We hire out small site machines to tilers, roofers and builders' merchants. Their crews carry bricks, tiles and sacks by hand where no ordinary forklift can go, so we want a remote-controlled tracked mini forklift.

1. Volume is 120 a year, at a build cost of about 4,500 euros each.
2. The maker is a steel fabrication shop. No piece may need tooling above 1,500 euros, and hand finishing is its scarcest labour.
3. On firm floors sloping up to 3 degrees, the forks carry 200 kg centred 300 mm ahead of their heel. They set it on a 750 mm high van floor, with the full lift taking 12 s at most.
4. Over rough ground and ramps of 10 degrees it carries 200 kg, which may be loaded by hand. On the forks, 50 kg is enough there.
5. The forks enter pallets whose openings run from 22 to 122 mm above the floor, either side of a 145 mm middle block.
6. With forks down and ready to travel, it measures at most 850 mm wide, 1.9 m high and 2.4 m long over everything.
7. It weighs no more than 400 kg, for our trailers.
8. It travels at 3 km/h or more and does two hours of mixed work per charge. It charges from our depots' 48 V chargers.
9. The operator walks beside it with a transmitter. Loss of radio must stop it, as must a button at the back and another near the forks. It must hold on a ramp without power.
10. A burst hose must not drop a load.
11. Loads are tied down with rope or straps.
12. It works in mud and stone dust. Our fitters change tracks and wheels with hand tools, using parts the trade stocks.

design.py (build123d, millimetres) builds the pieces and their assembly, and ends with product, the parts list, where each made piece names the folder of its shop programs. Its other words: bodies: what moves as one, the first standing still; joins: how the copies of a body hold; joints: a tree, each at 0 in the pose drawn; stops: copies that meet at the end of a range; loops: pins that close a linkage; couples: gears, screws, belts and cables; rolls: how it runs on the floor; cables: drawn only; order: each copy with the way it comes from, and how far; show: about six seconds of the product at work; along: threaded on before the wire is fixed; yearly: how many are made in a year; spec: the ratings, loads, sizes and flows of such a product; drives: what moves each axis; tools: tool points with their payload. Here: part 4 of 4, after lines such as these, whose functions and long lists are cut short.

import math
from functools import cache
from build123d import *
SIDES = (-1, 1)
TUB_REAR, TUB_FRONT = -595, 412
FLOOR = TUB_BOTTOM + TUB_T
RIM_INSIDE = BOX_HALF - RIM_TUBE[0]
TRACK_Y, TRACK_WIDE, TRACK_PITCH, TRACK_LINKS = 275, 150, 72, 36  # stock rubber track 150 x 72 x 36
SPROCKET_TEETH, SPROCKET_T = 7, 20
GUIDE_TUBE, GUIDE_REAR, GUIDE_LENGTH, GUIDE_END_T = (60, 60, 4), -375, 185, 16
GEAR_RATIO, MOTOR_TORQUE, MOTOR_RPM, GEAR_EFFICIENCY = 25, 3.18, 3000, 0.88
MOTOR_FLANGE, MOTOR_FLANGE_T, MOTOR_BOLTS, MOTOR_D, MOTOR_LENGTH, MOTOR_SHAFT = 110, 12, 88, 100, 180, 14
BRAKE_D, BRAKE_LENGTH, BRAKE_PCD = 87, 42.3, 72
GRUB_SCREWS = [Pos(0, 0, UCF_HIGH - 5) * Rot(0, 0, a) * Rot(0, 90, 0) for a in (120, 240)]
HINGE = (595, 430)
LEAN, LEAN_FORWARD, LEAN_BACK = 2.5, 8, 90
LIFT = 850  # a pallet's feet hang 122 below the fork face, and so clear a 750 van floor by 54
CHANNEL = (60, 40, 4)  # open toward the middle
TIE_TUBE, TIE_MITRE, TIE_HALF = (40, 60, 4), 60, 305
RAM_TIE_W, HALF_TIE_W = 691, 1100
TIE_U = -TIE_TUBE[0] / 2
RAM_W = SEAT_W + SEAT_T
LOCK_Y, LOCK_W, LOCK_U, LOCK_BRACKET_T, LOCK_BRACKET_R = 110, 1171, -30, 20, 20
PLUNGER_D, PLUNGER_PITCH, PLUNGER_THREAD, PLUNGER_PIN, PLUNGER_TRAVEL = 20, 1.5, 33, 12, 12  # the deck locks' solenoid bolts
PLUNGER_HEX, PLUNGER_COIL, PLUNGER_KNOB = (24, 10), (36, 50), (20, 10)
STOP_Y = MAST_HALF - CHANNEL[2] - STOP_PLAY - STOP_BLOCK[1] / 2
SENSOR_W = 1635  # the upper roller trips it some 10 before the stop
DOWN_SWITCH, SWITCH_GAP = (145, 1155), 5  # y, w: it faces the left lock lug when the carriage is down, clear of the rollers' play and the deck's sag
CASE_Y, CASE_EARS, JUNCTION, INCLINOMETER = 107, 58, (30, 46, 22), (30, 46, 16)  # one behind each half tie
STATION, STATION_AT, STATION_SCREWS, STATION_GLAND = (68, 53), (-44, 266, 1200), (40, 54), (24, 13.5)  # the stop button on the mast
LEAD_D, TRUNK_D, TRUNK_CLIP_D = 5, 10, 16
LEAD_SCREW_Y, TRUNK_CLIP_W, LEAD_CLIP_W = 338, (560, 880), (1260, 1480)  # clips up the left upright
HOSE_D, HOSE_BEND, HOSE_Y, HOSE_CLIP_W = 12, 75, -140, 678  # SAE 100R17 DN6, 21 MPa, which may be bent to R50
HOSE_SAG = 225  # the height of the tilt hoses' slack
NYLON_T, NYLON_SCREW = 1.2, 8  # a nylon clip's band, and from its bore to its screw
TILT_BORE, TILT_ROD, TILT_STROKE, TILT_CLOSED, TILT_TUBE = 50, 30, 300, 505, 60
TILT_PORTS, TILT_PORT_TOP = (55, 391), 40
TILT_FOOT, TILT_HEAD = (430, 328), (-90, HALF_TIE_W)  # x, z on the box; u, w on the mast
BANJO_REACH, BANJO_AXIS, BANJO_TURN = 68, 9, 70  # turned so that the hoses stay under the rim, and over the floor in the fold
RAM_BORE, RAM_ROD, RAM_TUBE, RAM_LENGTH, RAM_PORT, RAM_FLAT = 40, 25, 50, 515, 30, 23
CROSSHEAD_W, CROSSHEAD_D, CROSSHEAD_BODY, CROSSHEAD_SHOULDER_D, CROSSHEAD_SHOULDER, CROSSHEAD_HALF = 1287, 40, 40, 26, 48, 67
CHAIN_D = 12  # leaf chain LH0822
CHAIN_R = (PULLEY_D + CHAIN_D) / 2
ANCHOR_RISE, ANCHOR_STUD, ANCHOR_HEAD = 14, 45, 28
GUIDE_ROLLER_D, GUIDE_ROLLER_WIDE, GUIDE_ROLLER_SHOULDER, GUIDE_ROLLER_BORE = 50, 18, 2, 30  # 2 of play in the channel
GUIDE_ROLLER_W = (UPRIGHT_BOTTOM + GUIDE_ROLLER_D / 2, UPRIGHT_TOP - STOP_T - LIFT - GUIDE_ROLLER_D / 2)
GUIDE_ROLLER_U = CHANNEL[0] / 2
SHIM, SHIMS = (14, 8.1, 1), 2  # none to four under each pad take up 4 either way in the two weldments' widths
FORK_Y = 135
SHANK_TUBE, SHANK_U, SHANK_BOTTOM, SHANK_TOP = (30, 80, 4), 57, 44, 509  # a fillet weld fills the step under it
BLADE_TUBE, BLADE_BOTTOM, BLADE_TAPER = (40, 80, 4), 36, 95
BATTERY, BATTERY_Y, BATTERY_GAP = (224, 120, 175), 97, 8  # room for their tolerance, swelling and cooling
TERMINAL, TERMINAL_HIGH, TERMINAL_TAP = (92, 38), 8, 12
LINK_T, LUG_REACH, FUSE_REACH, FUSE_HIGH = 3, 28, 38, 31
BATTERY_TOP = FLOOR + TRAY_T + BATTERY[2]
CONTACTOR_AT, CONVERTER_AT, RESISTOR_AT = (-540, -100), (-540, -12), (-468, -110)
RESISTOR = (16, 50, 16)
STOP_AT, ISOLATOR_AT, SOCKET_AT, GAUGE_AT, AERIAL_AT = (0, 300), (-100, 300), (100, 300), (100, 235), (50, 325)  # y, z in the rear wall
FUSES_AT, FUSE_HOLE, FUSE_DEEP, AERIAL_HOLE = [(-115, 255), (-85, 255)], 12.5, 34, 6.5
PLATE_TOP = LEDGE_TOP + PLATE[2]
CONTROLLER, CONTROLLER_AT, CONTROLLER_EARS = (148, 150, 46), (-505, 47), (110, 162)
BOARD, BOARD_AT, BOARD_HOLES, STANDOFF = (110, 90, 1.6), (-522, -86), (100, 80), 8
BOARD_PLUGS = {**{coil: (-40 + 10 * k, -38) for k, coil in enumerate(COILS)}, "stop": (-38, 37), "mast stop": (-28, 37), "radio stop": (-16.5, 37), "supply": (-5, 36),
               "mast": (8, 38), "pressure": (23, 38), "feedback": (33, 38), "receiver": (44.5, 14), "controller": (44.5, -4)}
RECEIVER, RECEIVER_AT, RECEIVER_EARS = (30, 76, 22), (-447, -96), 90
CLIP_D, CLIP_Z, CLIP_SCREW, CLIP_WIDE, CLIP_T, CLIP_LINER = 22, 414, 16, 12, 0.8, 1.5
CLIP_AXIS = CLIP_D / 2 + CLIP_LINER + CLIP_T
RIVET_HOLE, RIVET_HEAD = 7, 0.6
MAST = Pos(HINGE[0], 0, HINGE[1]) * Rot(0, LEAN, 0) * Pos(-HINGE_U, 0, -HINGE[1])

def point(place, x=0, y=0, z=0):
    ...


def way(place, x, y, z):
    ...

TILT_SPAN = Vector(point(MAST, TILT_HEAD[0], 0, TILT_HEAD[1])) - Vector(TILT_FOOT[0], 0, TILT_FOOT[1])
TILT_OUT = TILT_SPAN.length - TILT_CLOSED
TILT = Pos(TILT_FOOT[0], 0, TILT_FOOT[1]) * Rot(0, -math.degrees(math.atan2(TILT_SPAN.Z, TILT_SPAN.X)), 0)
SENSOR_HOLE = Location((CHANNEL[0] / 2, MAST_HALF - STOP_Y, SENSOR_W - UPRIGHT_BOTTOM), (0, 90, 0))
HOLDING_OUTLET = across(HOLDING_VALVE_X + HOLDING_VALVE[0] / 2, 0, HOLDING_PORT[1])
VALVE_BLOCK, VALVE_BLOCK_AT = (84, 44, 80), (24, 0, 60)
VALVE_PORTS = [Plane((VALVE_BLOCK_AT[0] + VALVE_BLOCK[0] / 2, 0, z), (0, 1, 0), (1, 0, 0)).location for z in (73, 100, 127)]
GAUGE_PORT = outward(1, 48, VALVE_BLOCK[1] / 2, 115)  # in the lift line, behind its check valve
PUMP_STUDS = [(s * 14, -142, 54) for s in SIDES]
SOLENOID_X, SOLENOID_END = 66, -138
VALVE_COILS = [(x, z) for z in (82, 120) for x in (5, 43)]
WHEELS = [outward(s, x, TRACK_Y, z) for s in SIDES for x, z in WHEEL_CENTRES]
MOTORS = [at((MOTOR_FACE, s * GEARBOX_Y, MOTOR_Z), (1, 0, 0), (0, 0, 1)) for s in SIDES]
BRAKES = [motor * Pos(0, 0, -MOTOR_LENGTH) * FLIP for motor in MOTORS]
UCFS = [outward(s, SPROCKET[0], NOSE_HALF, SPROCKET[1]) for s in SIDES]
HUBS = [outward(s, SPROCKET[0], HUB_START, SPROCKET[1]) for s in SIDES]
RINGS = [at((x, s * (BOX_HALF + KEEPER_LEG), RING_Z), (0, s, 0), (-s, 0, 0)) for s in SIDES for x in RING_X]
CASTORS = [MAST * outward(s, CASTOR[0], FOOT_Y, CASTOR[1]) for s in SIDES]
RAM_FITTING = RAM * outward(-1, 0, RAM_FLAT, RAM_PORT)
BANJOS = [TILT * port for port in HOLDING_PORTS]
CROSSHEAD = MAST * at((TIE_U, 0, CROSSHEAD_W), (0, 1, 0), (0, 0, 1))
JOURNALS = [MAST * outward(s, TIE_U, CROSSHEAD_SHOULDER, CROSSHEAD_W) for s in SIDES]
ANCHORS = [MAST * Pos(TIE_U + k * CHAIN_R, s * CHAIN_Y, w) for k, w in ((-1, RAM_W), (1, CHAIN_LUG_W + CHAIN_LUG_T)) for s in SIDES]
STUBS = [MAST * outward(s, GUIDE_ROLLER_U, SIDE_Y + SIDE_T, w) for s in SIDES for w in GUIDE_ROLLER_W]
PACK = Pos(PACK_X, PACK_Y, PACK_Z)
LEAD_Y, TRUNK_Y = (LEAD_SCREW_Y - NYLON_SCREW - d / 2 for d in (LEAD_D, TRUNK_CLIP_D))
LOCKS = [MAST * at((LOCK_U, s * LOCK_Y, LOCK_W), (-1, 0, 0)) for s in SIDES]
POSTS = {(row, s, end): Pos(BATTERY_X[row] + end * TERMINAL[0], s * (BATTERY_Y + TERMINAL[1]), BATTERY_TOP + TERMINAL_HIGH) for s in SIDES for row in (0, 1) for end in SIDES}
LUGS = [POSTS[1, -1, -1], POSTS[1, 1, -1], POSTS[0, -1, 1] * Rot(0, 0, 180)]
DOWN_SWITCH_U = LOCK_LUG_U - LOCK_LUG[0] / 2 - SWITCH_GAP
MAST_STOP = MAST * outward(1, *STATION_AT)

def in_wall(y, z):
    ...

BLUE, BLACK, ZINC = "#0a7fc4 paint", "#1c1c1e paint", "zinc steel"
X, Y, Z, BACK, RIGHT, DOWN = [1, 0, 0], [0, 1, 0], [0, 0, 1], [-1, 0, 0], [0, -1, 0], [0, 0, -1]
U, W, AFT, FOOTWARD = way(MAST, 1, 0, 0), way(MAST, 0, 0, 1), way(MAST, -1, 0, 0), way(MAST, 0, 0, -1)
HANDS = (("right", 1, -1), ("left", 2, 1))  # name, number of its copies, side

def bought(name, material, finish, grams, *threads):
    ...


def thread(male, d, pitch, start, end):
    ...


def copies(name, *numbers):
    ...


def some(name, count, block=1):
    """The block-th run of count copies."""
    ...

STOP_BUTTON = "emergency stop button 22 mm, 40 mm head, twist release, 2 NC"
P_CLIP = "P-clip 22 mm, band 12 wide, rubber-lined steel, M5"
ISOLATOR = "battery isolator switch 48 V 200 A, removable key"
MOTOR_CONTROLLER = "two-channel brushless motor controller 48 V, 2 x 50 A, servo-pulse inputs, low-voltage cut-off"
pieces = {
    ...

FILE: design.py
    "Battery": bought("sealed lead-acid traction battery 12 V 45 Ah, 224 x 120 x 175, M6 terminals", "ABS", "black plastic", 13000,
                      *[thread(False, 6, 1, *[(a * TERMINAL[0], TERMINAL[1], BATTERY[2] + TERMINAL_HIGH - z) for z in (0, TERMINAL_TAP)]) for a in SIDES]),
    "Battery link": bought("flexible braided copper link for battery poles, insulated, 48 centres, M6, 150 A", "copper", "red plastic", 25),
    "Cable lug": bought("tubular cable lug 16 mm2, M6, in heat-shrink sleeve", "copper", "tin", 9),
    "Pole screw": bought("pole screw M6 x 12 with an insulated head and locking patch", "steel", "black plastic", 8, thread(True, 6, 1, (0, 0, 0), (0, 0, -12))),
    "Main fuse": bought("terminal fuse 100 A 58 V on its pole-mounted holder, with cap", "copper", "red plastic", 75),
    "Contactor": bought("DC contactor 48 V 150 A with an auxiliary contact, coil 24 V 8 W", "PA6", "black plastic", 330),
    "Precharge resistor": bought("wire-wound resistor 100 ohm 50 W in an aluminium case, with leads", "aluminium", "gold", 35),
    **{name: bought(f"panel fuse holder M12 x 1 with a 5 x 20 fuse, {amps} A 125 V DC", "PA6", "black plastic", 8, thread(True, 12, 1, (0, 0, 0), (0, 0, -12))) for name, amps in (("Control fuse", 5), ("Charge fuse", 10))},
    "Converter": bought("DC-DC converter 48 V to 24 V, 10 A, short-circuit proof", "aluminium", "aluminium", 300),
    "Isolator": bought(ISOLATOR, "PA6", "black plastic", 150),
    "Isolator key": bought(ISOLATOR, "PA6", "red plastic", 12),
    "Charge socket": bought("charging socket 3-pole, 60 V 15 A, touch-proof", "PA6", "black plastic", 60),
    "Charge gauge": bought("battery charge gauge 48 V", "ABS", "black plastic", 40),
    "Aerial": bought("stub aerial 2.4 GHz with an M6 foot", "ABS", "black plastic", 15, thread(True, 6, 1, (0, 0, 0), (0, 0, -8))),
    "Stop button body": bought(STOP_BUTTON, "PA6", "black plastic", 14, thread(True, 22, 1.5, (0, 0, -0.5), (0, 0, -13))),
    "Stop button head": bought(STOP_BUTTON, "PA6", "red plastic", 14),
    "Stop button nut": bought(STOP_BUTTON, "PA6", "grey plastic", 4, thread(False, 22, 1.5, (0, 0, -2), (0, 0, -8))),
    "Stop button contacts": bought(STOP_BUTTON, "PA6", "grey plastic", 28),
    "Motor controller": bought(MOTOR_CONTROLLER, "aluminium", "#7d7068 paint", 1400),
    "Controller plugs": bought(MOTOR_CONTROLLER, "PA6", "white plastic", 30),
    "Controller terminals": bought(MOTOR_CONTROLLER, "PA6", "black plastic", 60),
    "Receiver": bought("industrial radio receiver 2.4 GHz, 24 V, serial output, with a monitored 8 A stop relay", "ABS", "black plastic", 70),
    "Standoff": bought("hexagon standoff M3 x 8, male-female, stud 6", "brass", "brass", 1.6, thread(True, 3, 0.5, (0, 0, 0), (0, 0, -6)), thread(False, 3, 0.5, (0, 0, STANDOFF), (0, 0, STANDOFF - 6))),
    "Hose clip": bought(P_CLIP, "steel", ZINC, 8.2),
    "Clip liner": bought(P_CLIP, "rubber", "black rubber", 2.3),
    "Rivet nut": bought("blind rivet nut M5, reduced head, sheet 0.5-3, steel", "steel", ZINC, 1.64, thread(False, 5, 0.8, (0, 0, -6.4), (0, 0, -11.9))),
    "Lead clip": bought("nylon P-clip 5 mm, 10 wide, M4, black", "PA6", "black plastic", 0.6),
    "Tie clip": bought("nylon P-clip 12 mm, 10 wide, M4, black", "PA6", "black plastic", 0.95),
    "Trunk clip": bought("nylon P-clip 16 mm, 10 wide, M4, black", "PA6", "black plastic", 1.2),
}
for name in ("Pin circlip", "Crosshead circlip", "Stub circlip", "Pulley circlip", "Roller circlip", "Hose clip", "Clip liner", "Lead clip", "Tie clip", "Trunk clip"):
    pieces[name]["flexible"] = True
pieces["Guide end"]["threads"] = [thread(False, 16, 2, (0, 0, 0), (0, 0, GUIDE_END_T))]
pieces["Lock bracket"]["threads"] = [thread(False, PLUNGER_D, PLUNGER_PITCH, (0, 0, 0), (0, 0, LOCK_BRACKET_T))]
pieces["Left upright"]["threads"] = [thread(False, 12, 1, point(SENSOR_HOLE), point(SENSOR_HOLE, z=-CHANNEL[2]))]

# ---------------------------------------------------------------- bodies and joints
bodies, joints, couples = {"chassis": ["Tub-1"]}, [], []


def joint(name, kind, on, members, where, axis, **more):
    bodies[name] = members
    joints.append({"name": name, "type": kind, "on": on, "moves": name, "at": where, "axis": axis, **more})


for hand, n, s in HANDS:
    joint(f"{hand} track", "hinge", "chassis", [f"{name}-{n}" for name in ("Drive shaft", "Gearbox output", "Flange bearing insert", "Sprocket hub", "Sprocket", "End washer", "Sprocket screw")] + some("Key", 2, n) + some("Bearing grub screw", 2, n), point(HUBS[n - 1]), Y)
    joint(f"{hand} motor", "hinge", "chassis", [f"{name}-{n}" for name in ("Motor rotor", "Gearbox input", "Brake disc")], point(MOTORS[n - 1]), X)
    couples.append({"follows": f"{hand} motor", "drive": f"{hand} track", "ratio": GEAR_RATIO, "between": [f"Gearbox input-{n}", f"Gearbox output-{n}"], "unit": True})
    for k, place in enumerate(("roller 1", "roller 2", "roller 3", "roller 4", "upper roller", "idler"), 6 * n - 5):
        joint(f"{hand} {place}", "hinge", "chassis", [f"Track wheel-{k}"] + some("Wheel bearing outer", 2, k), point(WHEELS[k - 1]), Y)
        couples.append({"follows": f"{hand} {place}", "drive": f"{hand} track", "between": [f"Track wheel-{k}", f"Sprocket-{n}"], "belt": f"Track-{n}"})

LOCKED, UNLOCKED = ({f"{hand} deck lock": u for hand, n, s in HANDS} for u in (0, -PLUNGER_TRAVEL))
joint("tilt", "hinge", "chassis",
      [f"{name}-1" for name in ("Right upright", "Left upright", "Hinge tie", "Ram tie", "Ram seat", "Head pin", "Lift switch", "Switch nut", "Ram barrel", "Ram screw", "Burst valve", "Tie clip",
                                 "Switch bracket", "Down switch", "Inclinometer", "Junction box", "Stop bracket", "Mast stop box")]
      + [c for name in ("Half tie", "Hinge block", "Hinge lug", "Pivot bush", "Spine", "Pin spacer", "Foot plate", "Foot web", "Support sleeve", "Support bolt", "Support nut", "Stop block", "Stop screw", "Rest pad", "Pad screw",
                        "Ram collar", "Lock bracket", "Lock body", "Chain anchor", "Anchor jam nut", "Anchor nut", "Lead clip", "Trunk clip", "Down switch nut", "Mast stop screw") for c in some(name, 2)]
      + some("Foot cheek", 4) + some("Rope hook", 8) + some("Pin circlip", 2, 2) + some("Case screw", 4) + some("Mast clip screw", 5),
      [HINGE[0], 0, HINGE[1]], Y, range=[-LEAN_BACK - LEAN, LEAN_FORWARD - LEAN])
joint("lift", "slide", "tilt",
      [f"{name}-1" for name in ("Chain rail", "Heel rail", "Backrest", "Bar lug", "Fork bar", "Bar set screw")] + some("Light rail", 5) + some("Pad shim", 4 * SHIMS)
      + [c for name in ("Carriage side", "Chain lug", "Lock lug", "Fork eye", "Fork shank", "Fork blade", "Tip plate", "Fork set screw", "Heel buffer", "Buffer screw") for c in some(name, 2)]
      + [c for name in ("Stub axle", "Roller bearing inner", "Stub circlip", "Side pad") for c in some(name, 4)] + [c for name in ("Chain anchor", "Anchor jam nut", "Anchor nut") for c in some(name, 2, 2)],
      point(MAST, GUIDE_ROLLER_U, 0, GUIDE_ROLLER_W[0]), W, range=[0, LIFT], after=UNLOCKED)
joint("ram", "slide", "tilt", ["Ram rod-1", "Crosshead-1", "Crosshead screw-1", "Chain keeper-1"]
      + [c for name in ("Pulley bearing inner", "Crosshead circlip", "Keeper spacer", "Keeper screw") for c in some(name, 2)], point(CROSSHEAD), W, range=[0, LIFT / 2])
couples.append({"follows": "ram", "drive": "lift", "ratio": 0.5, "cable": True})  # it is the ram that drives, through two leaf chains, and weight that lowers
for hand, n, s in HANDS:
    joint(f"{hand} pulley", "hinge", "ram", [f"{name}-{n}" for name in ("Chain pulley", "Pulley bearing outer", "Pulley circlip")], point(JOURNALS[n - 1]), Y)
    # Its spring sets it over the lug whenever the carriage is down; the coil draws it only to raise and lower.
    joint(f"{hand} deck lock", "slide", "tilt", [f"Lock pin-{n}"], point(LOCKS[n - 1]), U, range=[-PLUNGER_TRAVEL, 0])
    joint(f"{hand} support wheel", "hinge", "tilt", [f"Support wheel-{n}", f"Support tyre-{n}"], point(CASTORS[n - 1]), Y)
    for k, place in enumerate(("lower", "upper"), 2 * n - 1):
        joint(f"{hand} {place} guide roller", "hinge", "lift", [f"{name}-{k}" for name in ("Guide roller", "Roller bearing outer", "Roller circlip")], point(STUBS[k - 1]), Y)
    for k, place in enumerate(("rear", "front"), 2 * n - 1):
        joint(f"{hand} {place} ring", "hinge", "chassis", [f"Lashing ring-{k}"], point(RINGS[k - 1]), X, slack=True)
joint("stop button", "slide", "chassis", ["Stop button head-1"], point(in_wall(*STOP_AT), z=39), X, range=[0, 5])
joint("mast stop button", "slide", "tilt", ["Mast stop head-1"], point(MAST_STOP, z=STATION[1] + 39), RIGHT, range=[0, 5])
joint("isolator", "hinge", "chassis", ["Isolator key-1"], point(in_wall(*ISOLATOR_AT)), X, range=[0, 90])
joint("tilt cylinder", "hinge", "chassis", ["Tilt barrel-1", "Holding valve-1", "Rod banjo-1", "Hose end-4"] + some("Banjo", 2), point(TILT), Y)
joint("tilt stroke", "slide", "tilt cylinder", ["Tilt rod-1"], point(TILT, TILT_CLOSED), way(TILT, 1, 0, 0), range=[-TILT_OUT, TILT_STROKE - TILT_OUT])

TILT_RELIEF, LIFT_RELIEF = 12.5, 4.5  # MPa; the lift stalls at 240 kg
TRACK_TORQUE = round(MOTOR_TORQUE * GEAR_RATIO * GEAR_EFFICIENCY)
FOOT_TO_HINGE = Vector(HINGE[0] - TILT_FOOT[0], 0, HINGE[1] - TILT_FOOT[1])
TILT_ARM = FOOT_TO_HINGE.cross((FOOT_TO_HINGE + (TILT_SPAN - FOOT_TO_HINGE).rotate(Axis.Y, LEAN_FORWARD - LEAN)).normalized()).length
TILT_TORQUE = round(TILT_RELIEF * math.pi / 4 * (TILT_BORE**2 - TILT_ROD**2) * TILT_ARM / 1000, -1)  # tilting back
LIFT_FORCE = round(LIFT_RELIEF * math.pi / 4 * RAM_BORE**2 / 2, -1)
# Load chart, at the load centre
#   Forks, 200 kg: on the support wheels and front rollers, on firm floors that slope 3 degrees at most. It travels with the carriage down
#     and the mast 10 degrees back, where the tracks bear half of the weight and steer it about the support wheels' axle.
#   Forks, 50 kg: on the tracks alone, and through the fold.
#   Folded deck, 200 kg: on the tracks, also on ramps. It is loaded and unloaded while flat: the forward line's relief cannot raise it full.
# Interlocks, by the board
#   Carriage not down: 0.3 m/s at most, and a lean from 3 degrees forward to 10 back.
#   Back past 10 degrees: only after a short lift has weighed under 50 kg, with the carriage down again and both bolts out. No lift there.
PAYLOAD, LOAD_CENTRE = 200, 300
LOAD_POINT = (SHANK_U + SHANK_TUBE[0] / 2 + LOAD_CENTRE, BLADE_BOTTOM + BLADE_TUBE[0])


# ---------------------------------------------------------------- joins
# Welds are MIG fillets, stitched on sheet; the stub axles are plug welded too. Steel screws without a lock nut go in with medium thread locker.
def pairs(how, first, second):
    first, second = ([c] if isinstance(c, str) else c for c in (first, second))
    count = max(len(first), len(second))
    return [[first[k * len(first) // count], second[k * len(second) // count], how] for k in range(count)]


RIMS, UPRIGHTS = ["Right rim-1", "Left rim-1"], ["Right upright-1", "Left upright-1"]
joins = [join for first, second in [
    (["Rear wall-1", "Bulkhead-1", "Sill-1", *RIMS, *some("Cross tube", 3), *some("Post", 4), *some("Ledge", 2)], "Tub-1"), ("Rear guard-1", "Rear wall-1"), ("Sill-1", "Bulkhead-1"),
    *[(some("Floor lug", 2), other) for other in ("Nose-1", "Bulkhead-1", "Front wall-1", "Front rim-1")],
    (["Bulkhead-1", "Front wall-1", *RIMS], "Nose-1"), (RIMS + ["Rear wall-1"], "Rear rim-1"), (RIMS + ["Front wall-1"], "Front rim-1"), (some("Rim cap", 2), RIMS), (some("Ring keeper", 4), RIMS), (some("Post", 4), RIMS),
    *[(some("Beam web", 4), tube) for tube in some("Cross tube", 3)], (some("Beam strip", 4), some("Beam web", 4)), (some("Roller bracket", 4), some("Beam strip", 4)),
    *[(some("Saddle", 2, n), strip) for n in (1, 2) for strip in some("Beam strip", 2, n)], (some("Saddle", 4), some("Idler guide", 2)), (some("Guide end", 2), some("Idler guide", 2)), (some("Weld nut", 2), some("Idler guide", 2)),
    (some("Slider end", 2), some("Slider", 2)), (some("Yoke back", 2), some("Slider", 2)), (some("Yoke arm", 4), some("Yoke back", 2)), (some("Sprocket", 2), some("Sprocket hub", 2)),
    (some("Hinge block", 2) + some("Hinge lug", 2), "Hinge tie-1"), (some("Hinge block", 2), UPRIGHTS), (some("Lock bracket", 2), some("Half tie", 2)), (["Switch bracket-1", "Stop bracket-1"], "Half tie-2"),
    (UPRIGHTS + ["Ram seat-1"], "Ram tie-1"), (some("Half tie", 2), UPRIGHTS), (some("Half tie", 2), some("Spine", 2)),
    (some("Spine", 2), "Ram seat-1"), *[(some("Spine", 2), collar) for collar in some("Ram collar", 2)], (some("Foot plate", 2), UPRIGHTS), (some("Foot cheek", 4), some("Foot plate", 2)), (some("Foot cheek", 4), some("Foot web", 2)), (some("Rope hook", 8), UPRIGHTS),
    *[([*some("Light rail", 5), "Chain rail-1", "Heel rail-1", "Backrest-1"], side) for side in some("Carriage side", 2)], (copies("Light rail", 1, 3), "Light rail-2"), (copies("Light rail", 4, 5) + ["Chain rail-1"], "Backrest-1"),
    (some("Chain lug", 2), "Chain rail-1"), (some("Lock lug", 2), "Light rail-4"), ("Bar lug-1", "Light rail-1"), (some("Stub axle", 4), some("Carriage side", 2)),
    (some("Fork eye", 2), some("Fork shank", 2)), (some("Fork blade", 2), some("Fork shank", 2)), (some("Tip plate", 2), some("Fork blade", 2)),
] for join in pairs("weld", first, second)] + [join for first, second in [
    (some("Wheel bearing outer", 24), some("Track wheel", 12)), (some("Pivot bush", 2), some("Hinge lug", 2)),
    (some("Pulley bearing outer", 2), some("Chain pulley", 2)), (some("Roller bearing outer", 4), some("Guide roller", 4)),
    (some("Side pad", 4), some("Stub axle", 4)), ("Spring pin-1", ["Pivot shaft-1", "Front rim-1"]),
] for join in pairs("press", first, second)] + pairs("crimp", some("Rivet nut", 5), "Left rim-1")


# ---------------------------------------------------------------- order of assembly
def put(names, toward=None, travel=60):
    return {"put": [names] if isinstance(names, str) else names, **({"from": toward, "travel": travel} if toward else {})}


def put_by(names, *moves):
    return {"put": [names] if isinstance(names, str) else names, "path": list(moves)}


def group(name, steps, toward, travel):
    return [{"group": name, "steps": steps}, put(f"@{name}", toward, travel)]


def bearing(name, k):
    return [f"{name} bearing outer-{k}", f"{name} bearing inner-{k}"]


def wheel_steps(k, s, toward):
    out, inward = [0, s, 0], [0, -s, 0]
    steps = [put(f"Track wheel-{k}"), put(bearing("Wheel", 2 * k - 1), out, 25), put(bearing("Wheel", 2 * k), inward, 25), put(f"Axle bush-{2 * k - 1}", out, 45), put(f"Axle bush-{2 * k}", inward, 45)]
    return [*group(f"wheel {k}", steps, toward, 150), put(f"Axle washer-{k}", out, 30), put(f"Axle bolt-{k}", out, 150), put_by(f"Axle nut-{k}", [0, -s * 19, 0], [150 * v for v in toward])]


def anchor_steps(k):
    return [*group(f"anchor {k}", [put(f"Chain anchor-{k}"), put(f"Anchor jam nut-{k}", FOOTWARD)], W, 60), put_by(f"Anchor nut-{k}", way(MAST, 0, 0, -24), way(MAST, -60, 0, 0))]


order = [put("Tub-1"), put("Rear wall-1", BACK), put("Rear guard-1", BACK), put(some("Cross tube", 3) + ["Sill-1"], DOWN), put(some("Post", 4) + some("Ledge", 2), Z, 250),
         put("Bulkhead-1", X), put("Nose-1", X), put(some("Floor lug", 2), Z, 300), put("Front wall-1", X), put("Rear rim-1", Z), put(RIMS, Z), put("Front rim-1", Z), put(some("Rim cap", 2), X),
         put(some("Beam web", 4), DOWN), put(some("Beam strip", 4), Z, 300), put(some("Roller bracket", 4) + some("Saddle", 4), Z, 300), put(some("Idler guide", 2), Z, 300), put(some("Guide end", 2) + some("Weld nut", 2), Z, 300)]
for hand, n, s in HANDS:
    order += [put(some("Lashing ring", 2, n), [0, s, 0]), put(some("Ring keeper", 2, n), [0, s, 0])]
for hand, n, s in HANDS:
    out, inward = [0, s, 0], [0, -s, 0]
    for k in range(6 * n - 5, 6 * n):
        order += wheel_steps(k, s, Z if k == 6 * n - 1 else DOWN)
    order += group(f"{hand} yoke", [put(f"Slider-{n}"), put(f"Slider end-{n}", X), put(f"Yoke back-{n}", BACK), put(some("Yoke arm", 2, n), BACK), *wheel_steps(6 * n, s, BACK)], BACK, 250)
    order += [{"group": f"{hand} tensioner", "steps": [put(f"Tension screw-{n}"), put(f"Tension nut-{n}", BACK, 70)]}, put_by(f"@{hand} tensioner", [54, 0, 0], [0, 0, 200]), put(f"Yoke clamp screw-{n}", Z, 200)]
    order += group(f"{hand} gearmotor", [put([f"Motor stator-{n}", f"Motor rotor-{n}"]), put([f"Brake body-{n}", f"Brake disc-{n}"], BACK), put(some("Brake screw", 3, n), BACK),
                                         put([f"Gearbox case-{n}", f"Gearbox output-{n}", f"Gearbox input-{n}"], X), put(some("Motor screw", 4, n), BACK, 240)], Z, 320)
    order += group(f"{hand} shaft", [put(f"Drive shaft-{n}"), put([f"Flange bearing-{n}", f"Flange bearing insert-{n}"], inward, 160), put(some("Key", 2, n), X),
                                     *[put(screw, way(UCFS[n - 1] * grub, 0, 0, 1), 70) for screw, grub in zip(some("Bearing grub screw", 2, n), GRUB_SCREWS)]], out, 310)
    order += [put(some("Gearbox washer", 4, n), out, 180), put(some("Gearbox bolt", 4, n), out, 220),
              *group(f"{hand} sprocket", [put(f"Sprocket hub-{n}"), put(f"Sprocket-{n}", out)], out, 120), put(f"End washer-{n}", out), put(f"Sprocket screw-{n}", out, 80),
              {"put": [f"Track-{n}"], "in_place": "wound"}]  # the endless belt is levered on from the side, with the idler let forward
order += [*group("tilt cylinder", [put(["Tilt barrel-1", "Tilt rod-1"]), put(["Holding valve-1", "Rod banjo-1"], way(TILT, 0, 0, 1)), put("Hose end-4", way(TILT, 1, 0, 0)),
                                   *[put(name, way(place, 0, 0, 1)) for name, place in zip(some("Banjo", 2), BANJOS)]], Z, 300),
          put_by("Foot pin-1", [0, 70, 0], [0, 0, 200]), put_by("Pin circlip-1", [0, -30, 0], [0, 0, 200]), put_by("Pin circlip-2", [0, 30, 0], [0, 0, 200])]
for hand, n, s in HANDS:
    order += [put_by(f"Battery tray-{n}", [0, -10 * s, 0], [0, 0, 320]), put(some("Clamp rod", 2, n), Z, 320), put(some("Clamp nut", 2, n), DOWN),
              *[put_by(battery, [0, 0, 30], [0, -10 * s, 0], [0, 0, 300]) for battery in some("Battery", 2, n)], put(f"Clamp bar-{n}", Z, 150), put(some("Clamp nut", 2, n + 2), Z, 150)]
order += [*group("power pack", [put(["Pump manifold-1", "Pump motor-1", "Pump solenoid-1", "Oil tank-1"]), put(["Valve block-1", "Valve coils-1"], Z), put(some("Valve screw", 2), Z, 100), put(some("Hose end", 3), X), put("Pressure switch-1", Y)], Z, 320), put(some("Pack bolt", 2), DOWN),
          put(["Contactor-1", "Converter-1", "Precharge resistor-1"], Z, 320), put(some("Floor screw", 6), DOWN), put(some("Floor nut", 6), Z, 320),
          put(["Isolator-1", "Isolator key-1"], BACK), put(["Charge socket-1", "Charge gauge-1"], BACK), put(some("Wall screw", 6), BACK), put(["Control fuse-1", "Charge fuse-1"], BACK),
          put_by("Aerial-1", [-9, 0, 0], [0, 0, -100], [-60, 0, 0]), put_by("Aerial nut-1", [15, 0, 0], [0, 0, 200]), put_by(some("Fuse nut", 2), [60, 0, 0], [0, 0, 200]),
          put(["Stop button body-1", "Stop button head-1"], BACK), put_by("Stop button nut-1", [40, 0, 0], [0, 0, 200]), put_by("Stop button contacts-1", [12, 0, 0], [0, 0, 200]),
          *group("electrics", [put("Electrics plate-1"), put(["Motor controller-1", "Controller plugs-1", "Controller terminals-1"], Z), put(some("Controller screw", 4), Z), put("Receiver-1", Z), put(some("Receiver screw", 2), Z),
                               put(some("Standoff", 4), Z), put("Control board-1", Z), put(some("Board screw", 4), Z)], Z, 150), put(some("Plate screw", 4), Z, 150),
          put_by(some("Rivet nut", 5), [0, -30, 0], [0, 0, 80]), *[put_by([f"Hose clip-{k}", f"Clip liner-{k}"], [0, -10, 0], [0, 0, 80]) for k in range(1, 6)], put_by(some("Clip screw", 5), [0, -30, 0], [0, 0, 80])]

mast_steps = [put("Ram tie-1"), put(UPRIGHTS, U), put(some("Hinge block", 2), AFT), put("Hinge tie-1", AFT), put(some("Hinge lug", 2), AFT), put("Ram seat-1", W), put(some("Spine", 2), W), put(some("Ram collar", 2), U, 80), put(some("Half tie", 2), AFT, 120),
              put(some("Lock bracket", 2), W), put(["Switch bracket-1", "Stop bracket-1"], W), put(some("Foot plate", 2), FOOTWARD), put(some("Foot cheek", 4), FOOTWARD), put(some("Foot web", 2), U), put(some("Rope hook", 4), RIGHT), put(some("Rope hook", 4, 2), Y)]
carriage_steps = [put("Chain rail-1"), put("Carriage side-1", RIGHT), put("Carriage side-2", Y), put(copies("Light rail", 2, 4, 5) + ["Heel rail-1"], U), put("Light rail-1", U), put("Light rail-3", AFT),
                  put(some("Chain lug", 2), W), put(some("Lock lug", 2), AFT), put("Bar lug-1", U), put(some("Stub axle", 2), RIGHT), put(some("Stub axle", 2, 2), Y), put("Backrest-1", U)]
crosshead_steps = [put("Crosshead-1")]
for hand, n, s in HANDS:
    out = [0, s, 0]
    mast_steps += [put(f"Pivot bush-{n}", [0, -s, 0]), put([f"Support tyre-{n}", f"Support wheel-{n}", f"Support sleeve-{n}"], FOOTWARD, 80), put(f"Support bolt-{n}", out, 70), put(f"Support nut-{n}", [0, -s, 0])]
    for k in (2 * n - 1, 2 * n):
        carriage_steps += [{"group": f"guide roller {k}", "steps": [put(f"Guide roller-{k}"), put(bearing("Roller", k), out), put(f"Roller circlip-{k}", out)]},
                           put_by(f"@guide roller {k}", [0, 15.8 * s, 0], way(MAST, -80, 0, 0)), put(f"Stub circlip-{k}", out),
                           *group(f"side pad {k}", [put(f"Side pad-{k}"), *[put(shim, [0, -s, 0]) for shim in reversed(some("Pad shim", SHIMS, k))]], out, 60)]
    carriage_steps += [put(f"Heel buffer-{n}", FOOTWARD), put(f"Buffer screw-{n}", W),
                       *group(f"{hand} fork", [put(f"Fork shank-{n}"), put(f"Fork eye-{n}", W), put(f"Fork blade-{n}", U), put(f"Tip plate-{n}", FOOTWARD)], U, 100)]
    crosshead_steps += [*group(f"{hand} pulley", [put(f"Chain pulley-{n}"), put(bearing("Pulley", n), out), put(f"Pulley circlip-{n}", out)], out, 60), put(f"Crosshead circlip-{n}", out)]
mast_steps += [put(some("Rest pad", 2), AFT), put(some("Pad screw", 2), AFT), put("Lift switch-1", AFT), put("Switch nut-1", AFT), put(some("Lead clip", 2) + some("Trunk clip", 2) + ["Tie clip-1"], AFT), put(some("Mast clip screw", 5), AFT),
               *group("down switch", [put("Down switch-1"), put("Down switch nut-1", AFT)], AFT, 60), put("Down switch nut-2", U), put(["Inclinometer-1", "Junction box-1"], AFT), put(some("Case screw", 4), AFT),
               put(["Mast stop box-1", "Mast stop head-1"], AFT, 80), put(some("Mast stop screw", 2), RIGHT, 30)]
carriage_steps += [*anchor_steps(3), *anchor_steps(4), put("Fork bar-1", RIGHT, 680), put("Bar set screw-1", AFT), put(some("Fork set screw", 2), U)]
order += [*group("mast", mast_steps, X, 300), put("Pivot shaft-1", RIGHT, 560), put("Spring pin-1", X, 120),
          put(some("Pin spacer", 2), AFT, 80), put("Head pin-1", Y, 400), put("Pin circlip-3", RIGHT, 320), put("Pin circlip-4", Y, 320),
          *group("carriage", carriage_steps, W, 1700), put(some("Stop block", 2), W), put(some("Stop screw", 2), AFT, 80), *[put([f"Lock body-{n}", f"Lock pin-{n}"], AFT) for hand, n, s in HANDS],
          put(["Ram barrel-1", "Ram rod-1"], W, 1000), put("Ram screw-1", FOOTWARD, 100), put("Burst valve-1", way(RAM_FITTING, 0, 0, 1)),
          *group("crosshead", crosshead_steps, W, 450), put("Crosshead screw-1", W, 420), *anchor_steps(1), *anchor_steps(2),
          put(some("Keeper spacer", 2), W, 420), put("Chain keeper-1", W, 420), put(some("Keeper screw", 2), W, 420),
          put(some("Battery link", 2) + some("Cable lug", 3), Z, 150), put("Main fuse-1", Z, 150), put(some("Pole screw", 8), Z, 150)]

# Oil, 3 l/min: tank > pump > valve bank; each line returns through the bank.
#   Tilt: two hoses to the holding valve on the cylinder, and one on from it, through the burst valve in its banjo, to the rod side. No burst hose lets the mast fall.
#   Lift: one hose through the burst valve to the ram. The flow control lowers the forks at 80 mm/s, whatever they carry.
# Rails, none of them joined to the frame
#   48 V, 100 A: four batteries in series > main fuse on the plus pole > isolator > contactor > motor controller and pump solenoid, in 16 mm2.
#   48 V, 0.5 A: the precharge resistor bridges the contactor, in 1.5 mm2; the board waits 3 s for the controller's capacitors to fill.
#   48 V, 10 A: charge socket > charge fuse > the isolator's battery side, in 1.5 mm2.
#   48 V, 5 A: isolator > control fuse > converter and charge gauge, in 1.5 mm2.
#   24 V, 5.5 A, and 7.2 A with every coil on: converter > control board > the receiver's stop relay > both stop buttons > the nine coil outputs and the controller's enable, in 1 mm2.
#   24 V, 0.5 A: the board's fuse > receiver, sensors, and the 5 V regulator of its processor. The controller feeds the Hall sensors.
# Loads and inputs
#   Right and left motor, 24 A rated, 45 A peak: one channel of the controller each, in 3 x 6 mm2; Hall sensors in 5 x 0.25 mm2.
#   Pump motor, 22 A: pump solenoid, in 16 mm2. The pump's minus stud is the common return.
#   Contactor 0.35 A, pump solenoid 0.5 A, two brakes 0.85 A, four valve coils 0.85 A, the pair of deck locks 1.25 A:
#     one switch of the board each, which limits its current and shuts off when hot, in 2 x AWG 22, the most that their JST XH contacts take.
#   Stop: either button, the transmitter's own, or loss of the radio opens the coil rail without the processor. The contactor drops,
#     the controller is disabled, the brakes close, the valves shut and the bolts spring out.
#   Lift switch, down switch, the bolts' switches in series, inclinometer: junction box > trunk cable > one input of the board each.
#   Pressure switch and the contactor's auxiliary contact: one input each; a contactor that stays shut bars the next start.
#   Plugs: the supply has a Mini-Fit Jr, the stop relay a three-way JST VH, and the two stop buttons a two-way VH each.
#   Receiver: the board's serial input. Controller: two servo pulses from the board.
RED, ORANGE, YELLOW, WHITE, GREY, JACKET = "#d8402c plastic", "orange plastic", "yellow plastic", "white plastic", "grey plastic", "black rubber"
MOTOR_CABLE_D, MAIN_D, HALL_D, PAIR_D, WIRE_D, BEND = 11, 8, 5, 4, 3, 3.2

def run(d, body, *corners):
    """Straight runs on one body, with each corner rounded to BEND diameters, or a hose's to HOSE_BEND."""
    radius = HOSE_BEND if d == HOSE_D else BEND * d
    spots = [Vector(c) for c in corners]
    ways = [(b - a).normalized() for a, b in zip(spots, spots[1:])]
    through = [(spots[0], ways[0])]
    for spot, before, after in zip(spots[1:], ways, ways[1:]):
        back = radius * math.tan(math.radians(before.get_angle(after)) / 2)
        through += [(spot - before * back, before), (spot + after * back, after)]
    return [[body, [round(v, 2) for v in p], [round(v, 4) for v in t]] for p, t in through + [(spots[-1], ways[-1])]]


def cable(d, finish, *corners, then=()):
    return {"d": d, "finish": finish, "through": run(d, "chassis", *corners) + list(then)}


def on_mast(d, *corners):
    return run(d, "tilt", *[point(MAST, *c) for c in corners])


def chain(rear, front):
    y, pin = point(rear)[1], ANCHOR_RISE + ANCHOR_HEAD - 6
    spokes = [MAST * Pos(TIE_U, y, CROSSHEAD_W) * Rot(0, angle, 0) for angle in range(-90, 91, 45)]
    over = [["ram", point(spoke, z=CHAIN_R), way(spoke, 1, 0, 0)] for spoke in spokes]
    return {"d": CHAIN_D, "finish": "blackened steel", "through": [["tilt", point(rear, z=pin), W], *over, ["lift", point(front, z=pin), FOOTWARD]]}


def ferrule(k):
    """Into a banjo."""
    return ["tilt cylinder", point(BANJOS[k], -BANJO_REACH, 0, BANJO_AXIS), way(BANJOS[k], 1, 0, 0)]


def tilt_hose(k):
    """It sags in the lane between the batteries; the fold takes up some 40 of that slack, and bends it no tighter than R60."""
    start, lane = point(PACK * VALVE_PORTS[k], z=40), point(BANJOS[k], z=BANJO_AXIS)[1]
    return cable(HOSE_D, JACKET, start, (-255, *start[1:]), (-120, lane, HOSE_SAG), (-40, lane, HOSE_SAG), then=[ferrule(k)])


def rod_hose():
    """Tied to the barrel."""
    start, end = point(HOLDING_OUTLET, z=40), (TILT_PORTS[1] - BANJO_REACH, 0, TILT_PORT_TOP + BANJO_AXIS)
    corners = (start, (start[0] + 24, *start[1:]), (192, 18, 33), (238, 18, 33), (end[0] - 24, *end[1:]), end)
    return {"d": HOSE_D, "finish": JACKET, "through": run(HOSE_D, "tilt cylinder", *[point(TILT, *c) for c in corners])}


def lift_hose():
    """Over the right batteries; behind the hinge it hangs free, and the fold bends it in one plane to a U of R60."""
    start, u, w = point(PACK * VALVE_PORTS[2], z=40), -TIE_TUBE[0] - HOSE_D / 2 - NYLON_T, RAM_W + RAM_PORT
    on_the_mast = run(HOSE_D, "tilt", point(MAST, u, HOSE_Y, 640), point(MAST, u, HOSE_Y, w), point(RAM_FITTING, z=40))
    return cable(HOSE_D, JACKET, start, (-235, *start[1:]), (-90, HOSE_Y, 378), (200, HOSE_Y, 378), (330, HOSE_Y, 335), (360, HOSE_Y, 335), then=on_the_mast)


def lug(k, out=0):
    return point(LUGS[k], LUG_REACH + out, 0, 5)


def up_the_mast(y, bow):
    """Through the two trunk clips, with a bow over the ram tie."""
    clips = [(-TRUNK_CLIP_D / 2 - NYLON_T, y, w + k * 25) for w in TRUNK_CLIP_W for k in SIDES]
    return [*clips[:2], *[(bow, y, RAM_TIE_W + k * 45) for k in SIDES], *clips[2:]]


def junction(u, y, end):
    """Into the top or the bottom of the junction box."""
    return [(u, y, HALF_TIE_W + end * (JUNCTION[0] / 2 + out)) for out in (22, 0)]


def mast_lead(d, *corners):
    return {"d": d, "finish": JACKET, "through": on_mast(d, *corners)}


def terminal(k, z=5):
    return CONTROLLER_AT[0] + 62, CONTROLLER_AT[1] + 16.5 * (k - 3.5), PLATE_TOP + CONTROLLER[2] + 4 + z


def socket(k, z=0):
    return CONTROLLER_AT[0] - 58, CONTROLLER_AT[1] + 18 * (k - 3.5), PLATE_TOP + CONTROLLER[2] + 15 + z


def plug(name, height):
    """Up from a plug of the board."""
    x, y = BOARD_AT[0] + BOARD_PLUGS[name][0], BOARD_AT[1] + BOARD_PLUGS[name][1]
    return (x, y, PLATE_TOP + STANDOFF + BOARD[2] + 2), (x, y, height)


def converter(y, out):
    """Into the converter's front."""
    return [(CONVERTER_AT[0] + 37 + reach, CONVERTER_AT[1] + y, FLOOR + 14) for reach in (out, 0)]


def receiver(y, height):
    """Down into the receiver."""
    return [(RECEIVER_AT[0], RECEIVER_AT[1] + y, z) for z in (height, PLATE_TOP + RECEIVER[2])]


def motor(n, y, height):
    """Down into a motor's lead box."""
    end = point(MOTORS[n], MOTOR_D / 2 + 14, y, 18 - MOTOR_LENGTH)
    return (*end[:2], height), end


def brake(n):
    end = point(BRAKES[n], BRAKE_D / 2, 0, 30)
    return (*end[:2], BATTERY_TOP + 3), end


def valve(k):
    return [point(PACK, VALVE_COILS[k][0], -VALVE_BLOCK[1] / 2 - out, VALVE_COILS[k][1]) for out in (75, 50)]


FUSE_OUT = point(POSTS[0, 1, 1], FUSE_REACH, 0, FUSE_HIGH)
FUSE_TIPS, FUSE_SIDES = [[point(in_wall(*place), 0, y, z) for place in FUSES_AT] for y, z in ((0, -FUSE_DEEP), (-5, -22))]
ISOLATOR_OUT, ISOLATOR_IN = [(TUB_REAR + 54, ISOLATOR_AT[0] + s * 11, ISOLATOR_AT[1]) for s in SIDES]
CONTACTOR_IN, CONTACTOR_OUT = [(CONTACTOR_AT[0], CONTACTOR_AT[1] + s * 12, FLOOR + 74) for s in SIDES]
SOLENOID_IN, SOLENOID_OUT = [point(PACK, SOLENOID_X, SOLENOID_END, s * 9) for s in SIDES]
MINUS, PUMP_PLUS = [point(PACK, x, y, z + MAIN_D / 2) for x, y, z in PUMP_STUDS]
CLIP_Y, REAR_GAP, LYING = RIM_INSIDE - RIVET_HEAD - CLIP_AXIS, TUB_REAR + 9, BATTERY_TOP + 3

cables = [
    *[chain(ANCHORS[k], ANCHORS[k + 2]) for k in (0, 1)],
    tilt_hose(0), tilt_hose(1), rod_hose(), lift_hose(),
    # 48 V
    cable(MAIN_D, RED, lug(0), *[(*lug(k, 32)[:2], 367) for k in (0, 1)], lug(1)),
    cable(MAIN_D, RED, FUSE_OUT, (FUSE_OUT[0], CLIP_Y, CLIP_Z + 6), (-545, CLIP_Y, CLIP_Z + 6), (REAR_GAP, CLIP_Y, 380), (REAR_GAP, CLIP_Y, 268), (-525, CLIP_Y, 268), (-525, 20, 268), (-535, -40, ISOLATOR_IN[2]), ISOLATOR_IN),
    cable(MAIN_D, RED, ISOLATOR_OUT, (ISOLATOR_OUT[0], -145, ISOLATOR_OUT[2]), (CONTACTOR_IN[0], -145, CONTACTOR_IN[2]), CONTACTOR_IN),
    cable(MAIN_D, RED, CONTACTOR_OUT, (-470, -90, 322), (-421, -90, 322), (-421, -90, 432), (-395, terminal(4)[1], 425), terminal(4, 7)),
    cable(MAIN_D, RED, CONTACTOR_OUT, (-480, -88, 241), (-480, -166, 241), (SOLENOID_IN[0], -166, SOLENOID_IN[2]), SOLENOID_IN),
    cable(MAIN_D, RED, Vector(SOLENOID_OUT) - (0, MAIN_D / 2, 0), (SOLENOID_OUT[0], *PUMP_PLUS[1:]), PUMP_PLUS),
    cable(MAIN_D, JACKET, lug(2), lug(2, 20), (40, -152, 356), (-300, -152, 350), (MINUS[0], -165, MINUS[2]), MINUS),
    cable(MAIN_D, JACKET, MINUS, (MINUS[0], -142, 420), (-405, terminal(3)[1], 416), terminal(3, 7)),
    *[cable(WIRE_D, RED, *[(RESISTOR_AT[0], RESISTOR_AT[1] + 18 * s, FLOOR + RESISTOR[2] + up) for up in (0, 25)], (-510, stud[1], 234), (*stud[:2], 234)) for s, stud in zip(SIDES, (CONTACTOR_IN, CONTACTOR_OUT))],
    *[cable(WIRE_D, RED, stud, (stud[0], *tip[1:]), tip) for stud, tip in zip((ISOLATOR_OUT, ISOLATOR_IN), FUSE_TIPS)],
    cable(WIRE_D, RED, FUSE_SIDES[0], (*FUSE_SIDES[0][:2], 215), (FUSE_SIDES[0][0], -60, 215), (-489, -55, 215), *converter(-24, 14)),
    cable(WIRE_D, JACKET, MINUS, (-470, -130, 313), *converter(-12, 24)),
    cable(WIRE_D, RED, point(in_wall(*SOCKET_AT), 8, 0, -30), (-540, 92, SOCKET_AT[1]), (-560, 40, 225), (*FUSE_SIDES[1][:2], 225), FUSE_SIDES[1]),
    cable(WIRE_D, JACKET, point(in_wall(*SOCKET_AT), -8, 0, -30), (-495, 108, SOCKET_AT[1]), (-492, 20, 230), *converter(-12, 16)),
    *[cable(WIRE_D, finish, point(in_wall(*GAUGE_AT), 8 * s, 0, -16), (-500, GAUGE_AT[0] - 8 * s, GAUGE_AT[1]), (-495, 10, 210 - 5 * s), *converter(-18 - 6 * s, 30)) for s, finish in zip(SIDES, (JACKET, RED))],
    # motors and Hall sensors
    cable(MOTOR_CABLE_D, JACKET, terminal(1, 14), (-320, terminal(1)[1], 404), (-270, -58, 382), (-220, -58, 350), (160, -58, 350), *motor(0, 6, 368)),
    cable(MOTOR_CABLE_D, JACKET, terminal(6, 5), (-443, 100, 447), (-345, CLIP_Y, CLIP_Z - 5), (-70, CLIP_Y, CLIP_Z - 5), (30, 143, 390), (130, 108, 378), *motor(1, 6, 378)),
    cable(HALL_D, ORANGE, socket(2), socket(2, 20), (-420, -25, 412), (-285, -74, 378), (-240, -74, LYING), (170, -74, LYING), *motor(0, -12, LYING)),
    cable(HALL_D, ORANGE, socket(5), socket(5, 20), (-430, 72, 418), (-340, 100, 390), (-270, 120, 376), (-230, 120, LYING), (200, 120, LYING), *motor(1, -12, LYING)),
    # 24 V and signals
    cable(HALL_D, YELLOW, *converter(15, 20)[::-1], (-483, 3, 255), (REAR_GAP, -62, 255), (REAR_GAP, -62, 384), (-550, -62, 384), *plug("supply", 384)[::-1]),
    cable(PAIR_D, RED, *plug("stop", 378), (REAR_GAP, -35, 378), (REAR_GAP, -35, 264), (-556, -5, 264), point(in_wall(*STOP_AT), 5, -19, -39)),
    cable(PAIR_D, WHITE, *plug("contactor", 378), (REAR_GAP, -134, 378), (REAR_GAP, -145, 200), (-550, -145, 200), (-550, CONTACTOR_AT[1] - 23, 200)),
    cable(PAIR_D, GREY, *plug("feedback", 376), (-424, -36, 376), (-424, -36, 322), (-500, -62, 322), (-503, -62, 203), (-530, -62, 203), (-530, CONTACTOR_AT[1] + 23, 203)),
    cable(PAIR_D, GREY, *plug("pressure", 385), (-425, -48, 385), (-425, 96, 385), *[point(PACK * GAUGE_PORT, z=z) for z in (62, 45)]),
    cable(PAIR_D, WHITE, *plug("left brake", 405), (-380, -124, 405), (-295, 50, 400), (-235, 50, LYING), (170, 50, LYING), *brake(1)),
    cable(PAIR_D, WHITE, *plug("right brake", 400), (-310, -124, 400), (-230, -120, LYING), (185, -120, LYING), *brake(0)),
    cable(PAIR_D, YELLOW, *plug("pump", 395), (-345, -124, 395), point(PACK, SOLENOID_X, -100, 60), point(PACK, SOLENOID_X, -100, 19)),
    *[cable(PAIR_D, finish, *plug(name, height), (valve(k)[0][0], -124, height), *valve(k))
      for name, finish, k, height in (("raise", ORANGE, 1, 390), ("lower", WHITE, 0, 385), ("tilt back", YELLOW, 3, 380), ("tilt forward", RED, 2, 375))],
    cable(PAIR_D, WHITE, *plug("controller", 426), socket(0, 17), socket(0)),
    cable(PAIR_D, GREY, *plug("receiver", 385), *receiver(14, 385)),
    cable(PAIR_D, RED, *plug("radio stop", 394), (-525, -68, 394), *receiver(28, 394)),
    cable(WIRE_D, JACKET, point(in_wall(*AERIAL_AT), z=-8), (-560, *AERIAL_AT), (-500, -60, 332), (-420, -76, 332), (-420, -76, 358), (RECEIVER_AT[0] + RECEIVER[0] / 2, -76, 358)),
    # to the mast; the locks' two cores join the trunk cable at its plug
    cable(PAIR_D, ORANGE, *plug("locks", 376), *plug("mast", 376)[::-1]),
    cable(TRUNK_D, JACKET, *plug("mast", 400), (-440, -48, 402), (-330, -20, 404), (-240, 60, 385), (-130, 118, 372), (30, 122, 384), (180, 122, 406), (255, CLIP_Y, CLIP_Z - 4), (505, CLIP_Y, CLIP_Z - 4), (540, CLIP_Y, 462),
          then=on_mast(TRUNK_D, *up_the_mast(TRUNK_Y - 3, -22), (-10, TRUNK_Y - 3, 1000), (-20, 280, 1045), (-25, 180, 1045), (-51, 100, 1045), junction(-51, 100, -1)[1])),
    cable(LEAD_D, RED, *plug("mast stop", 412), (-400, -49, 412), (-300, 68, 392), (-240, 68, LYING), (200, 68, LYING), (222, CLIP_Y, LYING), (262, CLIP_Y, CLIP_Z + 7), (490, CLIP_Y, CLIP_Z + 7), (520, CLIP_Y, 465),
          then=on_mast(LEAD_D, *up_the_mast(TRUNK_Y + 5.5, -18), (STATION_AT[0], LEAD_Y, 960), *[(STATION_AT[0], STATION_AT[1] + STATION_GLAND[1], w) for w in (1060, STATION_AT[2] - STATION[0] / 2 - STATION_GLAND[0])])),
    mast_lead(LEAD_D, *junction(-47, 122, -1)[::-1], (-25, 160, 1063), (-18, LEAD_Y, 1063), (-18, LEAD_Y, 1145), *[(-LEAD_D / 2 - NYLON_T, LEAD_Y, w + k * 25) for w in LEAD_CLIP_W for k in SIDES],
              (-65, STOP_Y, 1550), (-65, STOP_Y, SENSOR_W), (CHANNEL[2] - 46.5, STOP_Y, SENSOR_W)),
    mast_lead(PAIR_D, (DOWN_SWITCH_U - 46, *DOWN_SWITCH), (-58, *DOWN_SWITCH), *junction(-55, 122, 1)),
    mast_lead(PAIR_D, (-51, LOCK_Y, LOCK_W - PLUNGER_COIL[0] / 2), *junction(-51, LOCK_Y, 1)),
    mast_lead(PAIR_D, (-72, PLUNGER_COIL[0] / 2 - LOCK_Y, LOCK_W), (-72, 70, LOCK_W), *junction(-56, 98, 1)),
    mast_lead(PAIR_D, *junction(-48, -95, 1)[::-1], (-72, -70, 1150), (-72, 68, 1150), *junction(-47, 89, 1)),
]


def drive_to(x):
    return {"roll": x, **{f"{hand} track": round(360 * x / (SPROCKET_TEETH * TRACK_PITCH), 1) for hand, n, s in HANDS}}


def lift_to(w):
    rollers = {f"{hand} {place} guide roller": round(k * math.degrees(2 * w / GUIDE_ROLLER_D)) for hand, n, s in HANDS for place, k in (("lower", -1), ("upper", 1))}
    return {"lift": w, **rollers, **{f"{hand} pulley": -round(math.degrees(w / 2 / CHAIN_R)) for hand, n, s in HANDS}}


product = {
    "name": "Remote-controlled tracked mini forklift",
    "yearly": 120,
    "pieces": pieces,
    "bodies": bodies,
    "joins": joins,
    "joints": joints,
    "couples": couples,
    "loops": [{"between": ["tilt stroke", "tilt"], "at": point(MAST, TILT_HEAD[0], 0, TILT_HEAD[1]), "axis": Y}],
    "stops": [{"joint": "lift", "at": 0, "between": ["Guide roller-1", "Foot plate-1"]}, {"joint": "lift", "at": LIFT, "between": ["Guide roller-2", "Stop block-1"]},
              {"joint": "tilt", "at": -LEAN_BACK - LEAN, "between": ["Rest pad-1", "Right rim-1"]}],
    "drives": [*[{"joint": f"{hand} track", "by": [f"Motor stator-{n}", f"Motor rotor-{n}"], "rated": TRACK_TORQUE, "peak": 130, "speed": 6 * MOTOR_RPM / GEAR_RATIO, "brake": True} for hand, n, s in HANDS],
               {"joint": "tilt", "by": ["Tilt barrel-1", "Tilt rod-1"], "rated": TILT_TORQUE, "peak": TILT_TORQUE, "speed": 5, "brake": True},
               {"joint": "lift", "by": ["Ram barrel-1", "Ram rod-1"], "rated": LIFT_FORCE, "peak": LIFT_FORCE, "speed": 80, "brake": True},
               *[{"joint": f"{hand} deck lock", "by": [f"Lock body-{n}", f"Lock pin-{n}"], "rated": 15, "peak": 15, "speed": 100} for hand, n, s in HANDS]],
    "tools": [{"on": "Fork blade-1", "at": point(MAST, LOAD_POINT[0], 0, LOAD_POINT[1]), "payload_kg": PAYLOAD}],
    "rolls": {"along": X, "wheels": [["right support wheel", "Support tyre-1"], ["left support wheel", "Support tyre-2"]]},
    "cables": cables,
    "order": order,
    "show": [{"move": drive_to(500), "seconds": 1.2}, {"move": UNLOCKED, "seconds": 0.2}, {"move": lift_to(LIFT / 8), "seconds": 0.4}, {"move": {"tilt": -8}, "seconds": 0.4}, {"move": lift_to(LIFT), "seconds": 1.1},
             {"move": {**lift_to(0), "tilt": 0}, "seconds": 1}, {"move": LOCKED, "seconds": 0.2}, {"move": drive_to(0), "seconds": 1},
             {"move": {"tilt": -LEAN_BACK - LEAN}, "seconds": 1.2}, {"move": {"tilt": 0}, "seconds": 1}],
    "spec": {"size": [2045, 770, 1681], "grams": 356000,
             "volts": 48, "watts": 2800, "run_hours": 2,
             "loads": [{"on": f"Fork blade-{n}", "newtons": PAYLOAD * 9.81 / 2, "way": DOWN, "at": point(MAST, LOAD_POINT[0], s * FORK_Y, LOAD_POINT[1])} for hand, n, s in HANDS]},
}
